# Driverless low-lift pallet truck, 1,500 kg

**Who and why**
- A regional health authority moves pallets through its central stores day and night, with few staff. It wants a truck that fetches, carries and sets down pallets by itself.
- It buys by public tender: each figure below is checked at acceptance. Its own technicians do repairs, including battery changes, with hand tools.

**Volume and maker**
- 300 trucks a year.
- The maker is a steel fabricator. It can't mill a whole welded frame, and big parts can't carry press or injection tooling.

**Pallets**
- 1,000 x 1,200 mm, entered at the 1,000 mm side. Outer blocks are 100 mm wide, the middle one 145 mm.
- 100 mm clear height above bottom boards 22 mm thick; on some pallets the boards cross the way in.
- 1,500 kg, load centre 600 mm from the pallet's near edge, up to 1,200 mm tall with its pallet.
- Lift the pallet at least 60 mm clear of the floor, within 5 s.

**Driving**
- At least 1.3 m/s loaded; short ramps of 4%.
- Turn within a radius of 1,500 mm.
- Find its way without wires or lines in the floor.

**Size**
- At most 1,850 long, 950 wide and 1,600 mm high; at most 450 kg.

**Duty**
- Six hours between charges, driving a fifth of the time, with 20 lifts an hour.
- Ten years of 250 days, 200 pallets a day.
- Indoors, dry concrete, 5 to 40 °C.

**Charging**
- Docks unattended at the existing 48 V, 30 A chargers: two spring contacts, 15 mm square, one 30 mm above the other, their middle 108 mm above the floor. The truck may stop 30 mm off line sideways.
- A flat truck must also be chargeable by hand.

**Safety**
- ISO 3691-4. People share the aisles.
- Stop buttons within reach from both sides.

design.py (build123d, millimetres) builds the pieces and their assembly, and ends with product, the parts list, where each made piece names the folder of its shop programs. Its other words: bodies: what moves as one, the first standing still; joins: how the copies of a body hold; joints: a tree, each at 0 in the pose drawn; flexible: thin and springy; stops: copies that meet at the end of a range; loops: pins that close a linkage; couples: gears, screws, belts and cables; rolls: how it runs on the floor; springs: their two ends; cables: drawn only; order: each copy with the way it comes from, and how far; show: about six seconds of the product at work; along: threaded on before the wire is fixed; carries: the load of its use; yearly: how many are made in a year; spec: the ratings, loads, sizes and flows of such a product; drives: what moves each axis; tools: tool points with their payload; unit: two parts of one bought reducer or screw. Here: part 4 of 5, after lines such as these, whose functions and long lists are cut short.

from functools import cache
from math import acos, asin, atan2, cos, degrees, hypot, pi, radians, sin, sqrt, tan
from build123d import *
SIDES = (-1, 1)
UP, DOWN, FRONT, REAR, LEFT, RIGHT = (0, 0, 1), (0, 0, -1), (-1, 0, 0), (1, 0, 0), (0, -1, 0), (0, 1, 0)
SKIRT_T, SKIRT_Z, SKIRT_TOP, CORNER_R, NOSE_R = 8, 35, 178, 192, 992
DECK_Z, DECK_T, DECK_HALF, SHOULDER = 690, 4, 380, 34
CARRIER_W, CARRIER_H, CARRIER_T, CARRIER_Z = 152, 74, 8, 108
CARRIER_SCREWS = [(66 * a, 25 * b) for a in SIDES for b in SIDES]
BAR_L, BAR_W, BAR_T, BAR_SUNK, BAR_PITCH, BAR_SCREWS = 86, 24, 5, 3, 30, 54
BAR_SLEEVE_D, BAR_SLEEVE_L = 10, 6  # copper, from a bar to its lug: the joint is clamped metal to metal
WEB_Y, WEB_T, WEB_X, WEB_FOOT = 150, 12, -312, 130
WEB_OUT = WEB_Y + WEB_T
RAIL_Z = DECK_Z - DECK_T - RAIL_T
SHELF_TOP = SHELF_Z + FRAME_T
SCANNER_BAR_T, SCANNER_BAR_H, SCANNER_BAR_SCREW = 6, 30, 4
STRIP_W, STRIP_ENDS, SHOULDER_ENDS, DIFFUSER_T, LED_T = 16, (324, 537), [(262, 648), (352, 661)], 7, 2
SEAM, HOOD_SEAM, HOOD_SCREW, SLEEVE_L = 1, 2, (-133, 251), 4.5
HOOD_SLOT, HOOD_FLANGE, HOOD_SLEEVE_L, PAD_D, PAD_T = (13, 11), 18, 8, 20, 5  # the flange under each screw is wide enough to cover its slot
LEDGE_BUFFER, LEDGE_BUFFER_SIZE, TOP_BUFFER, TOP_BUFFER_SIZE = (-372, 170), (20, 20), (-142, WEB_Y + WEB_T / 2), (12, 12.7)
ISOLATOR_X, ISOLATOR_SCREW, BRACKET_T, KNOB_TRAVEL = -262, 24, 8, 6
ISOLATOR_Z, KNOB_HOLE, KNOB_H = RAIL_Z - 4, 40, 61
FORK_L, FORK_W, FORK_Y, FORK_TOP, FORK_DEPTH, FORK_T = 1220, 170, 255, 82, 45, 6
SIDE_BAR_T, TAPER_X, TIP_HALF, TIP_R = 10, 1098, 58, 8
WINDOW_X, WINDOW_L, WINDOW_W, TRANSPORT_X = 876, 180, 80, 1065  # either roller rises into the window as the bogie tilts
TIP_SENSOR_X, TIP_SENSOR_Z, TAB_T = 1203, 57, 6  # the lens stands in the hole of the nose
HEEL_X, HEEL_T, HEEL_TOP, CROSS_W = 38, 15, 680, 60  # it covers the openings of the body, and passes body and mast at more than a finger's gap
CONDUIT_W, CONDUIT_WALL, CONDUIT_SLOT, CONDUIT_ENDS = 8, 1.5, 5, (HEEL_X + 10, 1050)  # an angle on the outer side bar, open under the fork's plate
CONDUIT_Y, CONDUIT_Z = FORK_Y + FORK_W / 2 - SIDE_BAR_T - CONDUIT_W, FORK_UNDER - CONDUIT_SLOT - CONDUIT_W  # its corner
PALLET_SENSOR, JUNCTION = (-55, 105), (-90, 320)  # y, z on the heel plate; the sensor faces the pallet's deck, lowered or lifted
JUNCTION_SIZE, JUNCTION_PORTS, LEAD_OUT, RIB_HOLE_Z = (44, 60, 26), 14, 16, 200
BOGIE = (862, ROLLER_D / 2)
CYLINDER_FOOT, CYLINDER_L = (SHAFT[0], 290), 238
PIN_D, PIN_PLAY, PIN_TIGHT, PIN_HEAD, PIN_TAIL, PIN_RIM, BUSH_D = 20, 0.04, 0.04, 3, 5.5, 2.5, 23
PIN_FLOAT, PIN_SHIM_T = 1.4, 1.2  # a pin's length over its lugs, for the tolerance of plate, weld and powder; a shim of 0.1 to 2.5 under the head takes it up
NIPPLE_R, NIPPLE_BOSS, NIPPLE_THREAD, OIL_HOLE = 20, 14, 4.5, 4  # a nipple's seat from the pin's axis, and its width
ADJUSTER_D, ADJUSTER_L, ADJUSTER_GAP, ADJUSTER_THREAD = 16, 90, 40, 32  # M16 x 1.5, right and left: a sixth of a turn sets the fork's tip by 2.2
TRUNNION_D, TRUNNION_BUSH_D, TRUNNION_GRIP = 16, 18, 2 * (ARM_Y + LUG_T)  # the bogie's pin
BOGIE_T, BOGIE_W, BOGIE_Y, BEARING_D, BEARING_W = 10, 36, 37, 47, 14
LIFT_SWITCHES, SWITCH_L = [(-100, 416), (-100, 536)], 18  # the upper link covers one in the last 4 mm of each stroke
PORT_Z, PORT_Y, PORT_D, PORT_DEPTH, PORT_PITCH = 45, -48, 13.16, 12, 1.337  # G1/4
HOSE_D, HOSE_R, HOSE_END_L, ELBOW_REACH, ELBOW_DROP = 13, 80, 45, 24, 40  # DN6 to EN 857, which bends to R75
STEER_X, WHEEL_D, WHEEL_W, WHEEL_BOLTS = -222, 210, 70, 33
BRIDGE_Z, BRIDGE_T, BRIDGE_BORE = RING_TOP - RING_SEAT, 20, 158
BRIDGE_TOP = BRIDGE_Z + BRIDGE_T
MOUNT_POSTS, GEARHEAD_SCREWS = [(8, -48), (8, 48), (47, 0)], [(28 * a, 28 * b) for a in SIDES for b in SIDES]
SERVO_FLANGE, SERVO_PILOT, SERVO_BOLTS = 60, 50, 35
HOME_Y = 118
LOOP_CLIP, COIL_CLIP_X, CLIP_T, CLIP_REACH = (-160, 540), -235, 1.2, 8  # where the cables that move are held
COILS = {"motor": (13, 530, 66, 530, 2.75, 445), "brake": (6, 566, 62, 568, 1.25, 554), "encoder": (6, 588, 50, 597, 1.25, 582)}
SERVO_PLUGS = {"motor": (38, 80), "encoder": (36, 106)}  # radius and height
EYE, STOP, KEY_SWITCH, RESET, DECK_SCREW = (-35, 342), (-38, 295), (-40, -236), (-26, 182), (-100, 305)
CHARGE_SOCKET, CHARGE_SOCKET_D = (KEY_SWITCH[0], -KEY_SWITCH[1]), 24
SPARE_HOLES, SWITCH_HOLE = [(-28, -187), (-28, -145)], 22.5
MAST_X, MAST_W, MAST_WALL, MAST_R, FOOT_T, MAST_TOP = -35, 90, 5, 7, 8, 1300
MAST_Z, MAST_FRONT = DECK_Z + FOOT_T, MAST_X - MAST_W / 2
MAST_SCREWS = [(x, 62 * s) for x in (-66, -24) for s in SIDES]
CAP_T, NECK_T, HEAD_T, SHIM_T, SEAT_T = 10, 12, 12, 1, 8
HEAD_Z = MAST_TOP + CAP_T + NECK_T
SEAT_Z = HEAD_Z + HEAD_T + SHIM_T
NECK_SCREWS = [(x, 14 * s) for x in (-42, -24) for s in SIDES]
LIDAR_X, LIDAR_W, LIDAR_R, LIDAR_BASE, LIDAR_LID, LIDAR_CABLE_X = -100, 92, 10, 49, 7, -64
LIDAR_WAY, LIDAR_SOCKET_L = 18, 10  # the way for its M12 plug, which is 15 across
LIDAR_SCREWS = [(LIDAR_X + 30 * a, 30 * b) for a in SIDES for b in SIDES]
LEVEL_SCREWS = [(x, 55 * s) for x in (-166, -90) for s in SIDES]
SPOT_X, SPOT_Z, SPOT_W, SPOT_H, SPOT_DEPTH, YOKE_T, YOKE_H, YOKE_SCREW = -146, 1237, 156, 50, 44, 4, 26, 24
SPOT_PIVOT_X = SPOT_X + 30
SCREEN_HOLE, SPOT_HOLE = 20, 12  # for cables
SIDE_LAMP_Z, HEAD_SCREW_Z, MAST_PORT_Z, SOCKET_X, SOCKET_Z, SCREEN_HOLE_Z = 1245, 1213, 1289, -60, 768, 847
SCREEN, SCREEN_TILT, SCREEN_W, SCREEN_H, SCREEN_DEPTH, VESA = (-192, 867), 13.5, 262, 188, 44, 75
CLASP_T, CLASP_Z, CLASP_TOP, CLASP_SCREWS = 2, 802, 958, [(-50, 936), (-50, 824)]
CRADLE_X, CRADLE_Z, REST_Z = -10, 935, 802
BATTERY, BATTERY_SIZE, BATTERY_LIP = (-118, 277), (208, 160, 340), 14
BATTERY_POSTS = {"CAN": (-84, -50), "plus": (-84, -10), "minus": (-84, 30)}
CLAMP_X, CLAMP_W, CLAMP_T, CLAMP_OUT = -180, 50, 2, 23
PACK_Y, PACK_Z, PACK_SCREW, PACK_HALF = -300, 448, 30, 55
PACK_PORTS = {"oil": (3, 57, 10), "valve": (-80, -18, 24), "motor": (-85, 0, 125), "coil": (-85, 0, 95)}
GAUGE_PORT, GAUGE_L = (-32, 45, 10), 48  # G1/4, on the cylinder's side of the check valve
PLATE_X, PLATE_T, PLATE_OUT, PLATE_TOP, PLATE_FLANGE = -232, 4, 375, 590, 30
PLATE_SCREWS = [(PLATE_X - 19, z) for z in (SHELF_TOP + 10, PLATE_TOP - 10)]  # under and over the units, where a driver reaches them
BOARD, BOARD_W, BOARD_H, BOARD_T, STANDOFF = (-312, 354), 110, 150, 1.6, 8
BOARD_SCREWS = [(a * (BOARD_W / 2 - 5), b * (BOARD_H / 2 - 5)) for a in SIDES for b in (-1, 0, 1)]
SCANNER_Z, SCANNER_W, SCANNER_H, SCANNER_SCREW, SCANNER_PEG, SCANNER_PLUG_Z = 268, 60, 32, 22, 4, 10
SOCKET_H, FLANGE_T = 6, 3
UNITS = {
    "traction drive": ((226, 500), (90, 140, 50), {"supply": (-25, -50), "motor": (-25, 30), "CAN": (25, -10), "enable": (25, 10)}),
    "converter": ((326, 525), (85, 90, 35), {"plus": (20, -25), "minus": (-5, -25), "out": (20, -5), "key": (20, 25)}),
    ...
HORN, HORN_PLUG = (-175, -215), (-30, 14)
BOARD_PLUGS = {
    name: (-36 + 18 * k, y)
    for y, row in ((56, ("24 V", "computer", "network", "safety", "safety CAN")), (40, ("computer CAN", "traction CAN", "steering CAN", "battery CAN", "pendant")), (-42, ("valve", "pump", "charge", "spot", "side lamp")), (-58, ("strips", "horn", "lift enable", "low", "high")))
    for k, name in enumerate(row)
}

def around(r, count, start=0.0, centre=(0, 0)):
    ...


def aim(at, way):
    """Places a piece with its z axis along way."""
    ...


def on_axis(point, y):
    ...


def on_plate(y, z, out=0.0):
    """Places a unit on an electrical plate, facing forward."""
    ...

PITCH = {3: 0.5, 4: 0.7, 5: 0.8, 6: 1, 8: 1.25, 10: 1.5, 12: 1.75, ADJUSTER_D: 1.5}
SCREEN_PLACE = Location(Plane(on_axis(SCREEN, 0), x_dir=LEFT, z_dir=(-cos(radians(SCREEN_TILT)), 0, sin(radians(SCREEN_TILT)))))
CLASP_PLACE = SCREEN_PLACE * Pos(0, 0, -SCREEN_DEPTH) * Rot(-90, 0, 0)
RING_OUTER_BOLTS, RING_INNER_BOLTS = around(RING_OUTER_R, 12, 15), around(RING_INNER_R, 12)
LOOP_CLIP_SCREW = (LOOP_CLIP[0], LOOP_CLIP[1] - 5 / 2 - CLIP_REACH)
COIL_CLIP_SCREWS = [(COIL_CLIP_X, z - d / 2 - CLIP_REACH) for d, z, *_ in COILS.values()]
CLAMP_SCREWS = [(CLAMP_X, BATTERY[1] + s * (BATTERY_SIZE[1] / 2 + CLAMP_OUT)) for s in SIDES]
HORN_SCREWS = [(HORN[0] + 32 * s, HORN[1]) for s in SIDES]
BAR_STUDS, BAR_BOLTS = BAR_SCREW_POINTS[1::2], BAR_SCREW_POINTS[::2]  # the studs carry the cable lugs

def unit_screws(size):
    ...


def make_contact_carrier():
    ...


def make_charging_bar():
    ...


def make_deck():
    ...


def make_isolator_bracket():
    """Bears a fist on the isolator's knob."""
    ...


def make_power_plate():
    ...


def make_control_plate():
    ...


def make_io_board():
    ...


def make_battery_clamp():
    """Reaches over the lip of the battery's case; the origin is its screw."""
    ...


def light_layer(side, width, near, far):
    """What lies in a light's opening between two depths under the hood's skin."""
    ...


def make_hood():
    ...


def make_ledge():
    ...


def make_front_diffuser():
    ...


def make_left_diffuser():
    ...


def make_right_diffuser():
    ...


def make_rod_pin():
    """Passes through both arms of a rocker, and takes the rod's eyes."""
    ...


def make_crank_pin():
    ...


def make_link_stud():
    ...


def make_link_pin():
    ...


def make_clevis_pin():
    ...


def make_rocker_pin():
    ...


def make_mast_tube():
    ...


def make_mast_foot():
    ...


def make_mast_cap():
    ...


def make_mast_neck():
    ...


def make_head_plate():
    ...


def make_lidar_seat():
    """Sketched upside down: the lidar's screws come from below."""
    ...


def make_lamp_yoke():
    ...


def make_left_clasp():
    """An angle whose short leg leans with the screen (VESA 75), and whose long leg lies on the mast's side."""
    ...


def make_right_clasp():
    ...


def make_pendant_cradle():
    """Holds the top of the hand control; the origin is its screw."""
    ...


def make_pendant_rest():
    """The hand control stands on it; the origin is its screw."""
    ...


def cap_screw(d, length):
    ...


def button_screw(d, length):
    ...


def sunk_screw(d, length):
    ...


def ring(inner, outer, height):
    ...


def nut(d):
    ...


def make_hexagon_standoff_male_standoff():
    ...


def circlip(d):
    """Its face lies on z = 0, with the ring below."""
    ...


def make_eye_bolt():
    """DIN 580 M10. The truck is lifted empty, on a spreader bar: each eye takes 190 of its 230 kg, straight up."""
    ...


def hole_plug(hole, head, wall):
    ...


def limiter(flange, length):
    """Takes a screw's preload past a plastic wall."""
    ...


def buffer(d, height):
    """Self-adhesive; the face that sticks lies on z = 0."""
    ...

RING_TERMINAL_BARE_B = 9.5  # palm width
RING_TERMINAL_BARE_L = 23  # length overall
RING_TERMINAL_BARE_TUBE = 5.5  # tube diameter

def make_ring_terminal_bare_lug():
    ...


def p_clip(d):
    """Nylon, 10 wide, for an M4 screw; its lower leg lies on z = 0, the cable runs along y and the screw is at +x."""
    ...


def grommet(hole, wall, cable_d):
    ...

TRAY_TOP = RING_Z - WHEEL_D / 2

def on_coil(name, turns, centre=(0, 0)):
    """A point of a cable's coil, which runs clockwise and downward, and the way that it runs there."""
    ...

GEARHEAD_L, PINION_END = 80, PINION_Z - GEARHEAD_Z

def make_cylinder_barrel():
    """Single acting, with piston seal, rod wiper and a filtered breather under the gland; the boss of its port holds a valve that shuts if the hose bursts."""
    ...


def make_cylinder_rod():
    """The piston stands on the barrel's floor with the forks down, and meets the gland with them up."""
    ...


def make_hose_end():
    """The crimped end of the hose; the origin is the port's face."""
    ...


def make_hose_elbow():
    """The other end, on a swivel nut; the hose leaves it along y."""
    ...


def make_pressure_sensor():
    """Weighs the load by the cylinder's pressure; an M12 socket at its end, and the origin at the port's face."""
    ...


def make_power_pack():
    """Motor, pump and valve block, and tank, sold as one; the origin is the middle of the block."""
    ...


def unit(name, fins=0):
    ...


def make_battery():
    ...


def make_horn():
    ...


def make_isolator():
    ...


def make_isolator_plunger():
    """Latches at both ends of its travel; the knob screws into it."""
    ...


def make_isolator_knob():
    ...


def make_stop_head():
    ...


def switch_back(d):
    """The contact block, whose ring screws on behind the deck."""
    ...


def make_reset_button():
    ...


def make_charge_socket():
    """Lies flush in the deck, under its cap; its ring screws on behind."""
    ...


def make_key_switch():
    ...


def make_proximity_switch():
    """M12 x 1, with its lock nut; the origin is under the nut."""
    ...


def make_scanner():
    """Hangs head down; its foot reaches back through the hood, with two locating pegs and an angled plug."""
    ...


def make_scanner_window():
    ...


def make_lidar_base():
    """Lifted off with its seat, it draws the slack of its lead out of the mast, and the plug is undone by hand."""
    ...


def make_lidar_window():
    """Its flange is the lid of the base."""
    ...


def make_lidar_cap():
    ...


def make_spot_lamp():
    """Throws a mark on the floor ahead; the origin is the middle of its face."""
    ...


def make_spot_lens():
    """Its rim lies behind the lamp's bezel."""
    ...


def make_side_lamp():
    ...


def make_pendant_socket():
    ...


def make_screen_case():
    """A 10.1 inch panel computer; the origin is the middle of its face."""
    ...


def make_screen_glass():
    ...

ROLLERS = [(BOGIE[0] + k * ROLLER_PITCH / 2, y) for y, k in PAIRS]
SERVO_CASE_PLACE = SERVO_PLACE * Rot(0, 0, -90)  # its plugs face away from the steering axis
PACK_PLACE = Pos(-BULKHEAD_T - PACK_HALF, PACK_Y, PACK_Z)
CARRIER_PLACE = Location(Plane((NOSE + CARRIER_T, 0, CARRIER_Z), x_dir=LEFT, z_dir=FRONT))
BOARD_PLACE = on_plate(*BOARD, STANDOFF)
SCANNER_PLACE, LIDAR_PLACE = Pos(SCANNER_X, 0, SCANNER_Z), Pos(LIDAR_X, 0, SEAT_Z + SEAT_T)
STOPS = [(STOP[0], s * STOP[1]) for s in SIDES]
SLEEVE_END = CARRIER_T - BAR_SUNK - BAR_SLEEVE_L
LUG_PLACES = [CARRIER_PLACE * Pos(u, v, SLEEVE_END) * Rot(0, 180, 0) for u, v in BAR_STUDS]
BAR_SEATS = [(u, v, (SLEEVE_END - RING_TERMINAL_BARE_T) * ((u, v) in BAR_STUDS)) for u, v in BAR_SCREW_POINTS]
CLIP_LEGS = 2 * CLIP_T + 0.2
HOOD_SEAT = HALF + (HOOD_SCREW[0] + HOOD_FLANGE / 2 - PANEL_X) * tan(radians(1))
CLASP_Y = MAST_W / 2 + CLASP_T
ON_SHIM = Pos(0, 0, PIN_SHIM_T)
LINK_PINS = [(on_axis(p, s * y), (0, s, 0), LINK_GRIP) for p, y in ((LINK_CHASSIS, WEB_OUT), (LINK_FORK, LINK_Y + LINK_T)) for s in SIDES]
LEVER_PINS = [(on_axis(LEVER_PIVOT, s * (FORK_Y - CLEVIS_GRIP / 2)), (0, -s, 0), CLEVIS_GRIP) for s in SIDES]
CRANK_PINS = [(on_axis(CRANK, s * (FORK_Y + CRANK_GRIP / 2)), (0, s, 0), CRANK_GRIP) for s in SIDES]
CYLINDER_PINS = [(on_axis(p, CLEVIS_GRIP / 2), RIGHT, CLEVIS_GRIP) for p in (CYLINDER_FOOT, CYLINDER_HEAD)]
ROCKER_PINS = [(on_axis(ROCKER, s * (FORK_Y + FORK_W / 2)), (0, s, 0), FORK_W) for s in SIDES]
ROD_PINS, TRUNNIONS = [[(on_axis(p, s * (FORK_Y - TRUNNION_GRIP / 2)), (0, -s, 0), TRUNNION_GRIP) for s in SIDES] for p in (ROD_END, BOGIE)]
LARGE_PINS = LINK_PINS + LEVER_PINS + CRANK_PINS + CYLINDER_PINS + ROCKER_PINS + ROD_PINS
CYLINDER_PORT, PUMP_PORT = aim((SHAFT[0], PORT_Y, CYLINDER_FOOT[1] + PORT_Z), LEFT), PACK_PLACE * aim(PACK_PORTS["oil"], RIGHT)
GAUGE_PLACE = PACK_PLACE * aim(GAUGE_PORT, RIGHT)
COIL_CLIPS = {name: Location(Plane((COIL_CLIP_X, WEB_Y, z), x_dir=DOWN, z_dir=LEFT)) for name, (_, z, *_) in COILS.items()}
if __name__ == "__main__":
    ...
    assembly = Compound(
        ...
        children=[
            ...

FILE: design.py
            *[aim((x, y + k * (BOGIE_Y + BOGIE_T), BOGIE[1]), (0, k, 0)) * sunk_screw(8, 20) for x, y in ROLLERS for k in SIDES],  # Axle screw
            *[aim(at, way) * ON_SHIM * make_link_stud() for at, way, _ in LINK_PINS[:2]],  # Link stud
            *[aim(at, way) * ON_SHIM * make_link_pin() for at, way, _ in LINK_PINS[2:]],  # Link pin
            *[aim(at, way) * ON_SHIM * make_clevis_pin() for at, way, _ in LEVER_PINS + CYLINDER_PINS],  # Clevis pin
            *[aim(at, way) * ON_SHIM * make_crank_pin() for at, way, _ in CRANK_PINS],  # Crank pin
            *[aim(at, way) * ON_SHIM * make_rod_pin() for at, way, _ in ROD_PINS],  # Rod pin
            *[aim(at, way) * ON_SHIM * make_rocker_pin() for at, way, _ in ROCKER_PINS],  # Rocker pin
            *[aim(at, way) * ring(PIN_D + 0.1, 28, PIN_SHIM_T) for at, way, _ in LARGE_PINS],  # Pin shim
            *[aim(at, way) * ring(TRUNNION_D + 0.1, 22, PIN_SHIM_T) for at, way, _ in TRUNNIONS],  # Trunnion shim
            *[aim(at, way) * ON_SHIM * Pos(0, 0, -grip - PIN_FLOAT) * circlip(PIN_D) for at, way, grip in LARGE_PINS],  # Circlip
            *[aim(at, way) * ON_SHIM * Pos(0, 0, -grip - PIN_FLOAT) * circlip(TRUNNION_D) for at, way, grip in TRUNNIONS],  # Trunnion circlip
            # Hydraulics
            Pos(on_axis(CYLINDER_FOOT, 0)) * make_cylinder_barrel(),  # Cylinder barrel-1
            Pos(on_axis(CYLINDER_FOOT, 0)) * make_cylinder_rod(),  # Cylinder rod-1
            PACK_PLACE * make_power_pack(),  # Power pack-1
            CYLINDER_PORT * make_hose_end(),  # Hose end-1
            PUMP_PORT * make_hose_elbow(),  # Hose elbow-1
            GAUGE_PLACE * make_pressure_sensor(),  # Pressure sensor-1
            *[aim((0, PACK_Y + s * PACK_SCREW, PACK_Z), REAR) * button_screw(8, 20) for s in SIDES],  # Pump screw
            *[aim(on_axis(p, -WEB_OUT), LEFT) * make_proximity_switch() for p in LIFT_SWITCHES],  # Lift switch
            # Electrics
            Pos(*BATTERY, SHELF_TOP) * make_battery(),  # Battery-1
            *[Pos(x, y, SHELF_TOP) * Rot(0, 0, turn) * make_battery_clamp() for (x, y), turn in zip(CLAMP_SCREWS, (0, 180))],  # Battery clamp
            *[Pos(x, y, SHELF_TOP + CLAMP_T) * button_screw(6, 10) for x, y in CLAMP_SCREWS],  # Clamp screw
            Pos() * make_power_plate(),  # Power plate-1
            Pos() * make_control_plate(),  # Control plate-1
            *[aim(on_axis(p, s * (WEB_OUT + PLATE_T)), (0, s, 0)) * button_screw(6, 12) for s in SIDES for p in PLATE_SCREWS],  # Plate screw
            on_plate(*UNITS["traction drive"][0]) * unit("traction drive", 4),  # Traction drive-1
            on_plate(*UNITS["steering drive"][0]) * unit("steering drive", 3),  # Steering drive-1
            on_plate(*UNITS["converter"][0]) * unit("converter", 3),  # Converter-1
            on_plate(*UNITS["main contactor"][0]) * unit("main contactor"),  # Main contactor-1
            on_plate(*UNITS["charge contactor"][0]) * unit("charge contactor"),  # Charge contactor-1
            on_plate(*UNITS["fuse"][0]) * unit("fuse"),  # Main fuse-1
            on_plate(*UNITS["control fuse"][0]) * unit("control fuse"),  # Control fuse-1
            on_plate(*UNITS["distributor"][0]) * unit("distributor"),  # Distributor-1
            on_plate(*UNITS["computer"][0]) * unit("computer", 4),  # Navigation computer-1
            on_plate(*UNITS["network"][0]) * unit("network"),  # Network switch-1
            on_plate(*UNITS["safety"][0]) * unit("safety"),  # Safety controller-1
            *[on_plate(*at) * Pos(u, v, FLANGE_T) * button_screw(4, 8) for at, size, _ in UNITS.values() for u, v in unit_screws(size)],  # Unit screw
            *[on_plate(*BOARD) * Pos(u, v) * make_hexagon_standoff_male_standoff() for u, v in BOARD_SCREWS],  # Standoff
            BOARD_PLACE * make_io_board(),  # IO board-1
            *[BOARD_PLACE * Pos(u, v, BOARD_T) * cap_screw(3, 6) for u, v in BOARD_SCREWS],  # Board screw
            Pos(*HORN, SHELF_TOP) * make_horn(),  # Horn-1
            *[Pos(x, y, SHELF_TOP + FLANGE_T) * button_screw(4, 8) for x, y in HORN_SCREWS],  # Horn screw
            Pos(ISOLATOR_X, 0, ISOLATOR_Z) * make_isolator_bracket(),  # Isolator bracket-1
            Pos(ISOLATOR_X, 0, ISOLATOR_Z) * make_isolator(),  # Isolator-1
            Pos(ISOLATOR_X, 0, ISOLATOR_Z) * make_isolator_plunger(),  # Isolator plunger-1
            Pos(ISOLATOR_X, 0, ISOLATOR_Z) * make_isolator_knob(),  # Isolator knob-1
            *[Pos(ISOLATOR_X, s * ISOLATOR_SCREW, ISOLATOR_Z + BRACKET_T) * sunk_screw(5, 16) for s in SIDES],  # Isolator screw
            *[Pos(ISOLATOR_X, s * (WEB_Y + WEB_T / 2), ISOLATOR_Z + BRACKET_T) * sunk_screw(6, 16) for s in SIDES],  # Bracket screw
            COIL_CLIPS["motor"] * p_clip(COILS["motor"][0]),  # Motor cable clip-1
            *[COIL_CLIPS[name] * p_clip(COILS[name][0]) for name in ("brake", "encoder")],  # Lead clip
            Location(Plane(on_axis(LOOP_CLIP, -WEB_Y), x_dir=DOWN, z_dir=RIGHT)) * p_clip(5),  # Fork cable clip-1
            *[aim(on_axis(p, s * (WEB_Y - CLIP_LEGS)), (0, -s, 0)) * button_screw(4, 8) for p, s in ((LOOP_CLIP_SCREW, -1), *[(p, 1) for p in COIL_CLIP_SCREWS])],  # Clip screw
            CARRIER_PLACE * make_contact_carrier(),  # Contact carrier-1

            *[CARRIER_PLACE * Pos(0, s * BAR_PITCH / 2, CARRIER_T - BAR_SUNK) * make_charging_bar() for s in SIDES],  # Charging bar
            *[CARRIER_PLACE * Pos(u, v, CARRIER_T - BAR_SUNK + BAR_T) * sunk_screw(5, 16) for u, v in BAR_BOLTS],  # Bar screw
            *[CARRIER_PLACE * Pos(u, v, CARRIER_T - BAR_SUNK + BAR_T) * sunk_screw(5, 25) for u, v in BAR_STUDS],  # Bar stud
            *[CARRIER_PLACE * Pos(u, v, SLEEVE_END) * ring(5.3, BAR_SLEEVE_D, BAR_SLEEVE_L) for u, v in BAR_STUDS],  # Contact sleeve
            *[place * make_ring_terminal_bare_lug() for place in LUG_PLACES],  # Cable lug
            *[CARRIER_PLACE * Pos(u, v, w - 1) * ring(5.3, 10, 1) for u, v, w in BAR_SEATS],  # Bar washer
            *[CARRIER_PLACE * aim((u, v, w - 1), DOWN) * nut(5) for u, v, w in BAR_SEATS],  # Bar nut
            *[CARRIER_PLACE * Pos(u, v, CARRIER_T) * sunk_screw(5, 16) for u, v in CARRIER_SCREWS],  # Carrier screw
            # Deck
            Pos(0, 0, DECK_Z) * make_deck(),  # Deck-1
            *[Pos(DECK_SCREW[0], s * DECK_SCREW[1], DECK_Z) * button_screw(6, 12) for s in SIDES],  # Deck screw
            *[Pos(EYE[0], s * EYE[1], DECK_Z) * ring(10.5, 20, 2) for s in SIDES],  # Eye washer
            *[Pos(EYE[0], s * EYE[1], DECK_Z + 2) * Rot(0, 0, -45) * make_eye_bolt() for s in SIDES],  # Lifting eye
            Pos(*CHARGE_SOCKET, DECK_Z) * make_charge_socket(),  # Charge socket-1
            aim((*CHARGE_SOCKET, DECK_Z - DECK_T), DOWN) * ring(CHARGE_SOCKET_D, 32, 6),  # Socket ring-1
            *[Pos(x, y, DECK_Z) * hole_plug(SWITCH_HOLE, 28, DECK_T) for x, y in SPARE_HOLES],  # Deck plug
            *[Pos(x, y, DECK_Z) * make_stop_head() for x, y in STOPS],  # Stop button
            *[Pos(x, y, DECK_Z) * switch_back(38) for x, y in STOPS],  # Stop contacts
            Pos(*KEY_SWITCH, DECK_Z) * make_key_switch(),  # Key switch-1
            Pos(*RESET, DECK_Z) * make_reset_button(),  # Reset button-1
            *[Pos(x, y, DECK_Z) * switch_back(28) for x, y in (KEY_SWITCH, RESET)],  # Switch contacts
            # Mast
            Pos(0, 0, DECK_Z) * make_mast_foot(),  # Mast foot-1
            Pos() * make_mast_tube(),  # Mast tube-1
            Pos(0, 0, MAST_TOP) * make_mast_cap(),  # Mast cap-1
            *[Pos(x, y, MAST_Z) * sunk_screw(8, 25) for x, y in MAST_SCREWS],  # Mast screw
            Pos(0, 0, MAST_TOP + CAP_T) * make_mast_neck(),  # Mast neck-1
            Pos(0, 0, HEAD_Z) * make_head_plate(),  # Head plate-1
            *[Pos(x, y, HEAD_Z + HEAD_T) * sunk_screw(6, 35) for x, y in NECK_SCREWS],  # Neck screw
            *[Pos(x, y, HEAD_Z + HEAD_T) * ring(5.3, 10, SHIM_T) for x, y in LEVEL_SCREWS],  # Levelling shim
            Pos(0, 0, SEAT_Z + SEAT_T) * Rot(180, 0, 0) * make_lidar_seat(),  # Lidar seat-1
            *[Pos(x, y, SEAT_Z + SEAT_T) * button_screw(5, 20) for x, y in LEVEL_SCREWS],  # Levelling screw
            LIDAR_PLACE * make_lidar_base(),  # Lidar base-1
            LIDAR_PLACE * Pos(0, 0, LIDAR_BASE) * make_lidar_window(),  # Lidar window-1
            LIDAR_PLACE * Pos(0, 0, LIDAR_BASE) * make_lidar_cap(),  # Lidar cap-1
            *[aim((x, y, SEAT_Z), DOWN) * sunk_screw(5, 16) for x, y in LIDAR_SCREWS],  # Lidar screw
            Pos(0, 0, SPOT_Z) * make_lamp_yoke(),  # Lamp yoke-1
            *[aim((MAST_FRONT - YOKE_T, s * YOKE_SCREW, SPOT_Z), FRONT) * button_screw(5, 10) for s in SIDES],  # Yoke screw
            Pos(SPOT_X, 0, SPOT_Z) * make_spot_lamp(),  # Spot lamp-1
            Pos(SPOT_X, 0, SPOT_Z) * make_spot_lens(),  # Spot lens-1
            *[aim((SPOT_PIVOT_X, s * (SPOT_W / 2 + YOKE_T), SPOT_Z), (0, s, 0)) * button_screw(5, 10) for s in SIDES],  # Spot screw
            aim((MAST_X, -MAST_W / 2, SIDE_LAMP_Z), LEFT) * make_side_lamp(),  # Side lamp-1
            *[aim(at, way) * button_screw(5, 6) for at, way in (((MAST_FRONT, 0, HEAD_SCREW_Z), FRONT), ((MAST_X, -MAST_W / 2, HEAD_SCREW_Z), LEFT))],  # Blanking screw
            aim((SOCKET_X, MAST_W / 2, SOCKET_Z), RIGHT) * make_pendant_socket(),  # Pendant socket-1
            aim((MAST_FRONT, 0, SCREEN_HOLE_Z), FRONT) * grommet(SCREEN_HOLE, MAST_WALL, 6),  # Screen grommet-1
            aim((MAST_FRONT - YOKE_T, 0, SPOT_Z), FRONT) * grommet(SPOT_HOLE, MAST_WALL + YOKE_T, 3.5),  # Spot grommet-1
            CLASP_PLACE * make_left_clasp(),  # Left clasp-1
            CLASP_PLACE * make_right_clasp(),  # Right clasp-1
            SCREEN_PLACE * make_screen_case(),  # Screen case-1
            SCREEN_PLACE * make_screen_glass(),  # Screen glass-1
            *[CLASP_PLACE * aim((a * VESA / 2, CLASP_T, b * VESA / 2), RIGHT) * button_screw(4, 8) for a in SIDES for b in SIDES],  # Screen screw
            *[aim(on_axis(p, s * CLASP_Y), (0, s, 0)) * button_screw(5, 8) for s in SIDES for p in CLASP_SCREWS],  # Clasp screw
            Pos(CRADLE_X, -CLASP_Y, CRADLE_Z) * Rot(180, 0, 0) * make_pendant_cradle(),  # Pendant cradle-1
            Pos(CRADLE_X, -CLASP_Y, REST_Z + 12) * Rot(0, 0, 180) * make_pendant_rest(),  # Pendant rest-1
            *[aim((CRADLE_X, -CLASP_Y - CLASP_T, z), LEFT) * button_screw(5, 10) for z in (CRADLE_Z, REST_Z + 12)],  # Cradle screw
            # Hood
            Pos() * make_hood(),  # Hood-1
            Pos() * make_ledge(),  # Ledge-1
            Pos() * make_front_diffuser(),  # Front diffuser-1
            Pos() * make_left_diffuser(),  # Left diffuser-1
            Pos() * make_right_diffuser(),  # Right diffuser-1
            Pos() * light_layer(0, 10, DIFFUSER_T, DIFFUSER_T + LED_T),  # Front LED strip-1
            Pos() * light_layer(-1, 10, DIFFUSER_T, DIFFUSER_T + LED_T),  # Left LED strip-1
            Pos() * light_layer(1, 10, DIFFUSER_T, DIFFUSER_T + LED_T),  # Right LED strip-1
            *[aim((LEDGE_BUFFER[0], s * LEDGE_BUFFER[1], SKIRT_TOP + LEDGE_BUFFER_SIZE[1]), DOWN) * buffer(*LEDGE_BUFFER_SIZE) for s in SIDES],  # Ledge buffer
            *[Pos(TOP_BUFFER[0], s * TOP_BUFFER[1], RAIL_Z) * buffer(*TOP_BUFFER_SIZE) for s in SIDES],  # Top buffer
            *[aim(on_axis(HOOD_SCREW, s * (HOOD_SEAT - HOOD_SLEEVE_L)), (0, s, 0)) * ring(8, PAD_D, PAD_T) for s in SIDES],  # Hood pad
            *[aim(on_axis(HOOD_SCREW, s * HOOD_SEAT), (0, s, 0)) * limiter(HOOD_FLANGE, HOOD_SLEEVE_L) for s in SIDES],  # Hood limiter
            *[aim(on_axis(HOOD_SCREW, s * (HOOD_SEAT + 1)), (0, s, 0)) * button_screw(6, 20) for s in SIDES],  # Hood screw
            SCANNER_PLACE * make_scanner(),  # Scanner-1
            SCANNER_PLACE * Pos(-SCANNER_W / 2 - 1, 0) * make_scanner_window(),  # Scanner window-1
            *[SCANNER_PLACE * aim((-SCANNER_W, s * SCANNER_SCREW, -8), FRONT) * cap_screw(4, 70) for s in SIDES],  # Scanner screw
        ]
    )


# ---------------------------------------------------------------- cables

RED, POWER, SIGNAL, DATA, SAFE = "red rubber", "black rubber", "grey plastic", "green plastic", "yellow plastic"


def cable(d, finish, start, route, *corners, bend=3.4):
    """Runs from a socket along the route, one axis and where it gets to at a time, and on through the corners to the last.

    An axis without a number gets level with the first corner. A corner that isn't on the chassis ends in its body's name.
    The radius of the bends is given in diameters.
    """
    ends = [(*p.position, "chassis") if isinstance(p, Location) else (*p, "chassis")[:4] for p in (start, *corners)]
    points = ends[:1]
    for move in route.split():
        k, point = "xyz".index(move[0]), list(points[-1])
        point[k] = float(move[1:] or ends[1][k])
        points.append(point)
    points += ends[1:]
    at = [Vector(*p[:3]) for p in points]
    ways = [(b - a).normalized() for a, b in zip(at, at[1:])]
    through = [(points[0][3], at[0], ways[0])]
    for point, corner, a, b in zip(points[1:], at[1:], ways, ways[1:]):
        reach = bend * d * tan(radians(a.get_angle(b)) / 2)
        if reach > 0.1:
            through += [(point[3], corner - a * reach, a)] * ((corner - a * reach - through[-1][1]).length > 2) + [(point[3], corner + b * reach, b)]
    through = through[: -1 if (at[-1] - through[-1][1]).length < 2 else None] + [(points[-1][3], at[-1], ways[-1])]
    return {"d": d, "finish": finish, "through": [[body, [round(v, 2) for v in p], [round(v, 3) for v in way]] for body, p, way in through]}


def socket(name, port):
    at, size, ports = UNITS[name]
    return on_plate(*at) * Pos(*ports[port], size[2] + SOCKET_H)


def plug(name):
    return BOARD_PLACE * Pos(*BOARD_PLUGS[name], BOARD_T)


def post(name):
    return Pos(*BATTERY, SHELF_TOP + BATTERY_SIZE[2] + SOCKET_H) * Pos(BATTERY_POSTS[name])


def pack(name, way):
    return PACK_PLACE * aim(PACK_PORTS[name], way)


def button(x, y):
    return aim((x, y, DECK_Z - DECK_T - 46), DOWN)


def charger(pole):
    """Pole 0 is the pair of pilot contacts."""
    return aim((CHARGE_SOCKET[0] + 7 * (pole == 0), CHARGE_SOCKET[1] + 5 * pole, DECK_Z - 34), DOWN)


def isolator(side):
    return aim((ISOLATOR_X, 43 * side, ISOLATOR_Z - 40), (0, side, 0))


def bar_lug(k):
    return LUG_PLACES[k] * aim((RING_TERMINAL_BARE_L - RING_TERMINAL_BARE_B / 2, 0, RING_TERMINAL_BARE_TUBE / 2), REAR)


def servo(name, out=0):
    """A plug of the steering motor, or a point straight out from it."""
    return SERVO_CASE_PLACE * aim((0, *SERVO_PLUGS[name]), RIGHT) * Pos(0, 0, out)


def coiled(name, finish, source, route):
    """From its unit to a clip on the web, and on in a heat-set coil round the motor, which opens and closes as the motor steers."""
    d, z, r, top, turns, low = COILS[name]
    centre, y = (STEER_X, 0), WEB_Y - CLIP_T - d / 2
    start, way = on_coil(name, 0, centre)
    lead = cable(d, finish, socket(source, name), route, (COIL_CLIP_X - 20, y, z), (start.X + (y - start.Y) * way.X / way.Y, y, z), tuple(start))
    steps = round(8 * turns)
    for k in range(1, steps + 1):
        at, way = on_coil(name, k / 8, centre)
        fall = (low - top) / (2 * pi * r * turns) * (k < steps)
        lead["through"].append(["steering" if k > steps / 2 else "chassis", [round(v, 2) for v in at], [round(v, 3) for v in (way + (0, 0, fall)).normalized()]])
    return lead


def masted(x, y, inward):
    """Rises through the deck beside the cylinder's head, and on up the mast."""
    return [(x, y, DECK_Z), (x, y, MAST_Z + 5), (x, inward, MAST_Z + 45)]


def on_heel(port, up):
    return (HEEL_X - LEAD_OUT, JUNCTION[0] + port * JUNCTION_PORTS, JUNCTION[1] + up * (JUNCTION_SIZE[0] / 2 + SOCKET_H), "forks")


def fork_lead(side):
    """Along the heel plate, down beside the outer cheek, and along the fork's trough; an M8 plug at either end."""
    x, y, _, _ = on_heel(side, -1)
    lane, under, tip = side * (CONDUIT_Y + (CONDUIT_W + CONDUIT_WALL) / 2), CONDUIT_Z + CONDUIT_WALL + 2.1, TIP_SENSOR_X - LEAD_OUT
    corners = [(x, y, RIB_HOLE_Z), (x, lane, RIB_HOLE_Z), (x, lane, under), (TRANSPORT_X, lane, under), (TAPER_X, side * (FORK_Y + 50), TIP_SENSOR_Z), (tip, side * (FORK_Y + 50), TIP_SENSOR_Z), (tip, side * (FORK_Y + 12), TIP_SENSOR_Z)]
    return cable(4, SIGNAL, on_heel(side, -1), "", *[(*p, "forks") for p in corners])


def strip(side, end):
    """Where a lead is soldered to the back of a light strip."""
    x, y, z = STRIP_PADS[abs(side)][end]
    return aim((x, side * y, z), REAR)


STRIP_PADS = [[(-401, 0, 345), (-390, 0, 500), (-388, 0, 520)], [(-322, 275, 650)]]
HOSE_START, HOSE_STOP = (PUMP_PORT * Pos(0, ELBOW_DROP, ELBOW_REACH)).position, (CYLINDER_PORT * Pos(0, 0, HOSE_END_L)).position
SCANNER_PLUG = (WEB_X - SCANNER_BAR_T / 2, 0, SCANNER_Z + SCANNER_PLUG_Z)

# Each cable but the single battery leads holds all the cores of its circuit; ties and plugs aren't drawn
# 48 V from the battery's plug, 100 A fuse: isolator, main contactor, distributor; from there the traction drive (40 A, 120 A for
#   2 s), the steering drive (12 A, 35 A peak) and the pump motor (25 A). The safety controller precharges the drives through the
#   contactor's 22 ohm resistor (2.2 A) for a second before it closes the main contacts.
# 48 V, 30 A from the charging bars, 40 A fuse: dead until the board closes the charge contactor.
# 48 V, 15 A from the socket on the deck, 20 A fuse, straight to the battery: it charges a truck that is flat or switched off.
#   The charger's plug bridges two pilot contacts: while it is in, the safety controller keeps the main contactor open and the brake on.
# 24 V, 12 A from the converter, which is fed ahead of the main contactor through a 10 A fuse, and runs only while the key is on;
#   with the key off all 24 V is gone, the contactors drop and the brake is on. The input/output board hands it on, each branch
#   through its own fuse, to computer (1 A), network switch (1.2 A, which powers lidar and screen), safety controller (2 A, with
#   scanner, sensors, encoders, contactor coil and the brake's 0.85 A), lift (1.2 A), lamps, horn and charge contactor (1.1 A), and lift
#   switches and hand control.
# Traction motor (3 x 6 mm2): traction drive. Steering motor: steering drive. Brake, both encoders and home switch: safety controller,
#   which loops each encoder's signal on to its drive, in the shielded cable that carries the torque-off.
# Board outputs: lowering valve, pump contactor, charge contactor, spot, side lamp, light strips, horn.
# Board inputs: lift switches, hand control, and the state of the lift's supply.
# Safety controller in: both stop buttons, reset, scanner, the fork tip and pallet sensors by way of the junction box, the socket's pilot
#   contacts, the lift's pressure, and speed and steering angle straight from the two safety encoders; the home switch checks the steering's
#   gears at each pass through straight ahead. Out: main contactor, torque-off of both drives, the scanner's field set, two contacts in
#   series that alone feed the brake's coil, and two that alone feed the lowering valve and the pump contactor: a stop cuts all three axes
#   and applies the brake, whatever the drives or the board do.
#   It switches the fields with speed and angle, and to a short one for docking, and allows 0.3 m/s forks first. A warning field slows
#   the truck over CAN; in the protective field the motor brakes first, and torque-off and brake follow at standstill, or as soon as the
#   speed leaves its ramp. If the pressure at rest shows over 1650 kg, it allows only lowering.
# CAN joins computer, board, safety controller, both drives and battery.
CABLES = [
    # Hydraulic hose, DN6
    cable(HOSE_D, POWER, tuple(HOSE_START), "z", (HOSE_STOP.X, HOSE_START.Y + HOSE_R + 3, HOSE_STOP.Z), (*HOSE_STOP, "cylinder"), bend=HOSE_R / HOSE_D),
    # Power
    cable(9, RED, post("plus"), "z655 x-300 y190 z y", socket("fuse", "in")),
    cable(9, POWER, post("minus"), "z665 y170 x-305 y270 z y", socket("distributor", "minus")),
    cable(9, RED, socket("fuse", "out"), "x-325 z465 y130 x z", isolator(1)),
    cable(9, RED, isolator(-1), "y-100 x-345 z440 y z", socket("main contactor", "in")),
    cable(9, RED, socket("main contactor", "out"), "x-360 z400 x-295 y290 z y", socket("distributor", "plus")),
    cable(10, POWER, socket("distributor", "traction"), "x-330 z325 y175 z y", socket("traction drive", "supply")),
    cable(7, POWER, socket("distributor", "steering"), "x-305 z y170 x-355 y", socket("steering drive", "supply")),
    cable(8, POWER, socket("distributor", "pump"), "x-305 y180 z620 x-180 y z", pack("motor", FRONT)),
    cable(5.5, RED, bar_lug(1), "y16 x-361 y140 x-305 z x-355 y", socket("charge contactor", "in")),
    cable(5.5, POWER, bar_lug(0), "y16 x-353 y70 z155 y180 x-285 z285 y235 z415 y295 z y", socket("distributor", "charge")),
    cable(5.5, RED, socket("charge contactor", "out"), "x-315 z325 y350 z370 y", socket("fuse", "charge")),
    cable(4.5, RED, socket("fuse", "socket"), "x-310 y265 z625 y x", charger(-1)),
    cable(4.5, POWER, socket("distributor", "socket"), "x-280 y320 z630 x-165 y x", charger(1)),
    cable(4, RED, socket("main contactor", "tap"), "x-320 y265 z x-275 y", socket("control fuse", "in")),
    cable(4, RED, socket("control fuse", "out"), "x-275 y340 z470 y x-305 z", socket("converter", "plus")),
    cable(4, POWER, socket("distributor", "converter"), "x-290 y290 z445 y z", socket("converter", "minus")),
    cable(6, POWER, socket("converter", "out"), "x-355 z475 y-235 x-300 z y", plug("24 V")),
    # Motors
    coiled("motor", POWER, "traction drive", "x-358 y"),
    coiled("brake", SAFE, "safety", "x-300 z615 y-260 x-355 y z"),
    coiled("encoder", DATA, "safety", "x-290 z630 y-200 x-345 y z"),
    cable(7, POWER, socket("steering drive", "motor"), "x-300 z485 x y", servo("motor", 26), servo("motor")),
    cable(5, DATA, socket("safety", "steering encoder"), "x-295 z475 y-265 x z", servo("encoder", 24), servo("encoder")),
    cable(4, SIGNAL, socket("safety", "home"), "x-285 y-300 z430 x-360 y x", Pos(STEER_X, HOME_Y, BRIDGE_TOP + SWITCH_L)),
    # Stop circuit
    cable(3.5, SAFE, socket("safety", "left stop"), "x-280 z614 y-325 x y", button(*STOPS[0])),
    cable(3.5, SAFE, socket("safety", "right stop"), "x-285 z625 x-100 y200 x y", button(*STOPS[1])),
    cable(3.5, SAFE, socket("safety", "reset"), "x-295 z555 y-320 z615 x-170 y x", button(*RESET)),
    cable(5, SAFE, socket("safety", "scanner"), "x-300 z455 y-310 z x", (-335, -110, 296), (SCANNER_PLUG[0], -70, 296), (*SCANNER_PLUG[:2], 296), SCANNER_PLUG),
    cable(3.5, SAFE, socket("safety", "contactor"), "x-310 y-170 z385 x-360 y155 x-320 z y", socket("main contactor", "coil")),
    cable(5, SAFE, socket("safety", "traction"), "x-290 z620 x-255 y-50 x-320 z y", socket("traction drive", "enable")),
    cable(5, SAFE, socket("safety", "steering"), "x-295 y-310 z555 x-330 z y", socket("steering drive", "enable")),
    cable(3.5, SAFE, socket("safety", "lift"), "x-297 z y", plug("lift enable")),
    cable(3.5, SAFE, socket("safety", "pilot"), "x-310 y-190 z635 x-110 y x", charger(0)),
    cable(4, SAFE, socket("safety", "pressure"), "x-290 z x-250 y-380 x-215 y-190 x", GAUGE_PLACE * Pos(0, 0, GAUGE_L)),
    cable(3.5, SIGNAL, socket("converter", "key"), "x-290 z608 y175 x-178 y x", button(*KEY_SWITCH)),
    # Network
    cable(5, DATA, socket("network", "computer"), "x-300 z y", socket("computer", "network")),
    cable(6, DATA, socket("network", "lidar"), "x-300 y-170 z650 x y", *masted(-42, -36, 0), (-42, 0, 1000), (-5, 20, 1060), (-5, 20, 1130), (-42, 0, 1190), (-42, 0, SPOT_Z), (LIDAR_CABLE_X, 0, MAST_TOP - 29), (LIDAR_CABLE_X, 0, SEAT_Z + SEAT_T - LIDAR_SOCKET_L)),
    cable(6, DATA, socket("network", "screen"), "x-300 z600 x-225 y-145 x z660 y", *masted(-54, -36, 0), (-54, 0, SCREEN_HOLE_Z), (MAST_FRONT - 30, 0, SCREEN_HOLE_Z), CLASP_PLACE),
    # Board
    cable(3.5, POWER, plug("computer"), "x-255 z y-320 x-295 y", socket("computer", "supply")),
    cable(3.5, POWER, plug("network"), "x-275 z435 y-340 z x-305 y", socket("network", "supply")),
    cable(3.5, POWER, plug("safety"), "x-285 y z", socket("safety", "supply")),
    cable(3.5, DATA, plug("safety CAN"), "x-255 z435 x-282 z", socket("safety", "CAN")),
    cable(3.5, DATA, plug("computer CAN"), "x-300 z y", socket("computer", "CAN")),
    cable(3.5, DATA, plug("traction CAN"), "x-310 y-255 z x-360 y", socket("traction drive", "CAN")),
    cable(3.5, DATA, plug("steering CAN"), "x-285 z y", socket("steering drive", "CAN")),
    cable(3.5, DATA, plug("battery CAN"), "x-320 y-245 z640 y x", post("CAN")),
    cable(3.5, SIGNAL, plug("pendant"), "x-255 y-380 z610 x-225 y-145 z670 x-85 y x", *masted(SOCKET_X, 36, 18), (SOCKET_X, 18, SOCKET_Z), (SOCKET_X, MAST_W / 2 - 10, SOCKET_Z)),
    cable(3.5, POWER, plug("valve"), "x-255 z385 y-385 x-225 y z485 x", pack("valve", UP)),
    cable(3.5, POWER, plug("pump"), "x-255 z380 y-385 x-225 y z", pack("coil", FRONT)),
    cable(3.5, POWER, plug("charge"), "x-280 y-200 x-345 z350 y210 x-315 y z", socket("charge contactor", "coil")),
    cable(3.5, POWER, plug("spot"), "x-285 y-205 z565 y-140 z665 x y", *masted(-66, -36, -16), (-66, -16, SPOT_Z - 80), (-58, 0, SPOT_Z - 40), (-58, 0, SPOT_Z), (SPOT_X + SPOT_DEPTH, 0, SPOT_Z)),
    cable(3.5, POWER, plug("side lamp"), "x-290 y-205 z560 y-145 x z665 y", *masted(MAST_X + 3, -36, -18), (MAST_X, -18, SIDE_LAMP_Z), (MAST_X, 10 - MAST_W / 2, SIDE_LAMP_Z)),
    cable(3.5, POWER, plug("horn"), "x-260 z320 y-380 z x", Pos(*HORN, SHELF_TOP) * aim((0, *HORN_PLUG), LEFT)),
    cable(3.5, SIGNAL, plug("low"), "x-285 y-385 x-175 y-250 x z", aim(on_axis(LIFT_SWITCHES[0], -WEB_OUT - SWITCH_L), LEFT)),
    cable(3.5, SIGNAL, plug("high"), "x-265 y-380 z390 x-220 y-195 z x", aim(on_axis(LIFT_SWITCHES[1], -WEB_OUT - SWITCH_L), LEFT)),
    cable(3, POWER, plug("strips"), "x-275 y-180 z x-350 y", strip(0, 0)),
    cable(3, POWER, strip(0, 1), "x-360 y-165 x-335 z x-310 y", strip(-1, 0)),
    cable(3, POWER, strip(0, 2), "x-330 y245 x-295 y z", strip(1, 0)),
    # Forks: the loop hangs free between its clip and the junction box
    cable(5, SIGNAL, socket("safety", "forks"), "x-304 y-260 x-342 z540 y-146.3 x y", (-120, -100, 520), (-120, -100, 480), (-45, on_heel(1, 1)[1], 380, "forks"), (*on_heel(1, 1)[:2], 380, "forks"), on_heel(1, 1)),
    cable(4, SIGNAL, on_heel(0, -1), "", *[(HEEL_X - LEAD_OUT, y, z, "forks") for y, z in ((JUNCTION[0], 180), (PALLET_SENSOR[0], 145), (PALLET_SENSOR[0], PALLET_SENSOR[1] + 12))]),
    *[fork_lead(side) for side in SIDES],
]

# ---------------------------------------------------------------- product

GREY, YELLOW, BLACK = "#484b4f paint", "#f7b733 paint", "black paint"
S235, S355 = "mild steel S235", "structural steel S355"
MADE = [
    (S235, GREY, "Skirt, Battery hatch, Floor, Bulkhead, Shelf, Rail, Hood anchor, Contact frame, Deck, Fork nose, Sensor tab, Mast foot, Mast tube, Mast cap, Mast neck, Lamp yoke, Left clasp, Right clasp, Fork conduit"),
    (S355, GREY, "Pendant cradle, Pendant rest, Web, Bridge, Cylinder beam, Cylinder lug, Lever lug, Fork plate, Side bar, Heel plate, Cross member, Heel rib, Link lug, Shaft cheek"),
    (S355, BLACK, "Lever, Upper link, Rod bar, Clevis, Rod head, Rod eye, Rocker tube, Rocker arm, Bogie link"),
    (S235, YELLOW, "Scanner bar"),
    (S355, "zinc steel", "Castor carrier, Gearhead mount, Mount spacer"),
    (S235, "zinc steel", "Isolator bracket, Battery clamp, Power plate, Control plate"),
    ("alloy steel 42CrMo4", "ground steel", "Link stud, Link pin, Clevis pin, Crank pin, Rod pin, Rocker pin, Trunnion, Cross shaft"),
    ("alloy steel 42CrMo4", "zinc steel", "Rod adjuster"),
    ("steel C45", "steel", "Roller axle"),
    ("alloy steel 42CrMo4", "blackened steel", "Steering gear, Steering pinion"),
    ("phosphor bronze", "bronze", "Guide bush"),
    ("spring steel", "blackened steel", "Castor spring"),
    ("aluminium 6061-T6", "#77797c paint", "Head plate, Lidar seat"),
    ("phenolic laminate", "#2f8a35 plastic", "Contact carrier"),
    ("copper", "copper", "Charging bar"),
    ("ABS", YELLOW, "Hood, Ledge"),
    ("PA12", "white plastic", "Front diffuser, Left diffuser, Right diffuser"),
    ("ABS", "black plastic", "Gear guard"),
    ("FR4", "green", "IO board"),
]
# All screws in tapped holes are set with medium thread locker
STANDARD = {
    "ISO4762 M3x6": "Board screw",
    "ISO4762 M4x70": "Scanner screw",
    "ISO4762 M5x16": "Servo screw",
    "ISO4762 M8x12": "Castor screw",
    "ISO4762 M8x20": "Motor screw",
    "ISO4762 M8x30": "Ring screw",
    "ISO4762 M8x60": "Mount screw",
    "ISO4762 M8x70": "Gear screw",
    "ISO4762 M10x20": "Wheel screw",
    "ISO4762 M10x30": "Bridge screw",
    "ISO4762 M12x25": "Shaft screw",
    "ISO4026 M6x10": "Crank screw",
    "ISO7380 M4x8": "Junction screw, Unit screw, Horn screw, Screen screw, Clip screw",
    "ISO7380 M5x6": "Blanking screw",
    "ISO7380 M5x8": "Clasp screw",
    "ISO7380 M5x10": "Yoke screw, Spot screw, Cradle screw",
    "ISO7380 M5x12": "Pinion screw",
    "ISO7380 M5x20": "Levelling screw",
    "ISO7380 M6x10": "Clamp screw",
    "ISO7380 M6x12": "Plate screw, Deck screw",
    "ISO7380 M6x16": "Scanner bar screw, Guard screw",
    "ISO7380 M6x20": "Hood screw",
    "ISO7380 M8x20": "Pump screw",
    "ISO10642 M5x16": "Carrier screw, Lidar screw, Bar screw, Isolator screw, Gearhead screw",
    "ISO10642 M5x25": "Bar stud",
    "ISO10642 M6x16": "Bracket screw",
    "ISO10642 M6x20": "Hatch screw",
    "ISO10642 M6x35": "Neck screw",
    "ISO10642 M8x20": "Axle screw",
    "ISO10642 M8x25": "Mast screw",
    "ISO4032 M5": "Bar nut",
    "ISO4035 M12": "Guide nut",
    "ISO7089 M5": "Bar washer, Levelling shim",
    "ISO7089 M10": "Eye washer",
    "BEARING 6204": "Roller bearing inner, Roller bearing outer",
}


def thread(d, at, way, length, male=False, pitch=None):
    return {"male": male, "d": d, "pitch": pitch or PITCH[d], "from": list(at), "to": list(Vector(at) + Vector(way) * length)}


def stud(d, length, pitch=None):
    return [thread(d, (0, 0, 0), DOWN, length, True, pitch)]


ZINC, STEEL, DARK, ALLOY = ("steel", "zinc steel"), ("steel", "steel"), ("aluminium", "#3c3d40 paint"), ("aluminium", "aluminium")
LINED, CASE = ("mild steel strip with sintered bronze and PTFE lining", "tin-plated steel"), ("pa6", "black plastic")
GREASED = ("mild steel strip with sintered bronze and POM lining", "tin-plated steel")
# What each is sold as, and its pieces: material, finish, grams, threads
BOUGHT = {
    "snap-in hole plug 38 mm, domed head 44, for 8 mm plate": {"Access plug": ("pa6", "#484b4f plastic", 4)},
    "flanged compression limiter 6.2 x 7.8 x 4.5, flange 14": {"Limiter": ("steel", "blackened steel", 1.6)},
    "flanged compression limiter 6.2 x 7.8 x 8, flange 18": {"Hood limiter": ("steel", "blackened steel", 2.9)},
    "self-adhesive rubber washer 8 x 20 x 5": {"Hood pad": ("rubber EPDM", "black rubber", 1.5)},
    "self-adhesive rubber buffer 20 x 20": {"Ledge buffer": ("rubber EPDM", "black rubber", 6)},
    "self-adhesive rubber buffer 12 x 12.7": {"Top buffer": ("rubber EPDM", "black rubber", 1.4)},
    "snap-in hole plug 22.5 mm, domed head 28, for 4 mm plate": {"Deck plug": ("pa6", "#484b4f plastic", 1.8)},
    "busbar spacer 5.3 x 10 x 6, copper, tinned": {"Contact sleeve": ("copper, tinned", "tin", 3)},
    "large washer ISO7093 M12, 37 x 3, zinc steel": {"Shaft washer": (*ZINC, 22)},
    "cone grease nipple DIN 71412 A, M6 x 1, short thread": {"Grease nipple": (*ZINC, 2.6, stud(6, NIPPLE_THREAD))},
    "thin nut ISO 8675 M16 x 1.5": {"Rod nut": (*ZINC, 18, [thread(ADJUSTER_D, (0, 0, 0), UP, 8)])},
    "thin nut ISO 8675 M16 x 1.5, left-hand": {"Left-hand nut": (*ZINC, 18, [thread(ADJUSTER_D, (0, 0, 0), UP, 8)])},
    "hardened dowel pin 16 m6 x 60, steel, ISO 8734": {"Steering stop": ("steel, hardened", "ground steel", 94)},
    "supporting ring DIN 988 20 x 28 x 2": {"Roller shim": (*STEEL, 4.7)},
    "shim ring DIN 988 20 x 28 x 1.2": {"Pin shim": (*STEEL, 2.8)},
    "shim ring DIN 988 16 x 22 x 1.2": {"Trunnion shim": (*STEEL, 1.7)},
    "bare ring terminal 6 mm2, M5": {"Cable lug": ("copper, tinned", "tin", 2.2)},
    "cable grommet for a 20 mm hole in 5 mm plate": {"Screen grommet": ("rubber EPDM", "black rubber", 3)},
    "cable grommet for a 12 mm hole in 9 mm plate": {"Spot grommet": ("rubber EPDM", "black rubber", 2)},
    "shoulder screw 16 x 60, M12, ISO 7379, 12.9": {"Guide screw": ("steel", "blackened steel", 147, stud(12, 18))},
    "swivel castor, top plate 100 x 85, 80 x 32 polyurethane, 250 kg": {"Castor plate": (*ZINC, 380), "Castor fork": (*ZINC, 380), "Castor wheel": ("polyurethane", "black rubber", 350)},
    "bolted crossed roller bearing 90 x 210 x 25, 12 through holes in each ring, sealed, static 76.8 kN": {"Slewing outer ring": (*STEEL, 3040), "Slewing inner ring": (*STEEL, 1860)},
    "bevel-helical wheel gearbox 22:1, 350 N m, 1200 kg wheel load, oil bath": {
        "Gearbox case": ("cast iron", "#2e4a6b paint", 9000, [thread(8, (x, y, TRAY_TOP), DOWN, 12) for x, y in RING_INNER_BOLTS]),
        "Gearbox input": (*STEEL, 300),
        "Gearbox countershaft": (*STEEL, 1150),
        "Gearbox output": (*STEEL, 2100, [thread(10, (x, 0, z), RIGHT, 12) for x, z in around(WHEEL_BOLTS, 5)]),
        "Hub bearing cup": (*STEEL, 140),
        "Hub bearing cone": (*STEEL, 190),
        "Tail bearing cup": (*STEEL, 50),
        "Tail bearing cone": (*STEEL, 75),
        "Hub seal": ("rubber NBR", "black rubber", 25),
    },
    "drive wheel 210 x 70, polyurethane on cast iron, 1000 kg": {"Wheel centre": ("cast iron", "grey paint", 3200), "Wheel tyre": ("polyurethane", "#33302e rubber", 1000)},
    "servo motor 48 V 1500 W, 3000 rpm, 4.8 N m, flange 100, with 24 V 20 W spring-applied brake 15 N m for emergency stops, and safety sine encoder, PL d": {"Traction stator": (*DARK, 4800), "Traction rotor": (*STEEL, 2200), "Traction brake": (*ZINC, 1300), "Traction encoder": (*CASE, 150)},
    "planetary gearbox 30:1, size 62, 40 N m": {
        "Gearhead case": (*STEEL, 1050, [*[thread(5, (x, y, GEARHEAD_L), DOWN, 12) for x, y in around(SERVO_BOLTS, 4, 45)], *[thread(5, (x, y, 0), UP, 8) for x, y in GEARHEAD_SCREWS]]),
        "Gearhead output": (*STEEL, 420, [thread(5, (0, 0, PINION_END + 0.5), UP, 13)]),
        "Gearhead input": (*STEEL, 100),
    },
    "servo motor 48 V 400 W, 3000 rpm, 1.27 N m, with safety absolute encoder, PL d": {"Steering stator": (*DARK, 900), "Steering rotor": (*STEEL, 450), "Steering encoder": (*CASE, 90)},
    "parallel key DIN6885 A 5 x 5 x 20, steel C45": {"Pinion key": ("steel C45", "bright steel", 3.7)},
    "large washer 5.3 x 20 x 1.5": {"Pinion washer": (*ZINC, 3.4)},
    "inductive proximity switch M12 x 1, long barrel, range 4 mm, 24 V": {"Home switch": ("brass", "nickel", 45, stud(12, BRIDGE_T + 4, 1))},
    "inductive proximity switch M12 x 1, short barrel, range 4 mm, 24 V": {"Lift switch": ("brass", "nickel", 25, stud(12, WEB_T, 1))},
    "photoelectric sensor M18 x 1, diffuse, 24 V, with M8 socket": {"Photo sensor": (*CASE, 30, stud(18, HEEL_T, 1))},
    "sensor junction box, 3 M8 ports, 24 V": {"Junction box": (*CASE, 90)},
    "flanged composite bush 30 x 34 x 16, flange 42": {"Shaft bush": (*LINED, 32)},
    "flanged composite bush 20 x 23 x 11.5, flange 30": {"Short bush": (*LINED, 12)},
    "flanged composite bush 20 x 23 x 16.5, flange 30": {"Link bush": (*LINED, 16)},
    "flanged composite bush 20 x 23 x 21.5, flange 30, with grease pockets, 70 MPa swinging": {"Rocker bush": (*GREASED, 19)},
    "flanged composite bush 20 x 23 x 21.5, flange 30, with grease pockets and oil hole, 70 MPa swinging": {"Rod bush": (*GREASED, 19)},
    "flanged composite bush 16 x 18 x 12, flange 24": {"Trunnion bush": (*LINED, 6.5)},
    "slotted spring pin ISO 8752 8 x 60, heavy duty, 42.76 kN": {"Spring pin": ("spring steel", "oiled spring steel", 14)},
    "slotted spring pin ISO 8752 8 x 22, heavy duty, 42.76 kN": {"Stop dowel": ("spring steel", "oiled spring steel", 5)},
    "slotted spring pin ISO 8752 8 x 24, heavy duty, 42.76 kN": {"Bridge dowel": ("spring steel", "oiled spring steel", 5.5)},
    "load roller 74 x 70, polyurethane on steel, for two 6204 bearings, 500 kg": {"Load roller": ("polyurethane on steel", "#c8962a plastic", 780)},
    "hydraulic cylinder 45 x 118, single acting, eye ends for 20 mm pins, with piston seal, breather and hose burst valve, 180 bar": {
        "Cylinder barrel": ("steel", BLACK, 2250, [thread(PORT_D, (0, PORT_Y, PORT_Z), RIGHT, PORT_DEPTH + 2, pitch=PORT_PITCH)]),
        "Cylinder rod": ("steel, hard chromed", "chrome", 1050),
    },
    "crimped hose end DN6, straight, G1/4 swivel, 225 bar": {"Hose end": (*ZINC, 70, stud(PORT_D, PORT_DEPTH, PORT_PITCH))},

    "crimped hose end DN6, 90 degree elbow, G1/4 swivel, 225 bar": {"Hose elbow": (*ZINC, 110, stud(PORT_D, PORT_DEPTH, PORT_PITCH))},
    "pressure transmitter 0 to 160 bar, G1/4, two channels of 4 to 20 mA, 24 V, with M12 socket": {"Pressure sensor": ("stainless steel 304", "stainless steel", 60, stud(PORT_D, PORT_DEPTH, PORT_PITCH))},
    "hydraulic power pack 48 V 800 W, 3 l/min, relief 120 bar, gauge port, 24 V lowering valve": {
        "Power pack": ("steel", BLACK, 8600, [*[thread(8, (PACK_HALF, s * PACK_SCREW, 0), FRONT, 16) for s in SIDES], *[thread(PORT_D, port, LEFT, PORT_DEPTH + 2, pitch=PORT_PITCH) for port in (PACK_PORTS["oil"], GAUGE_PORT)]])
    },
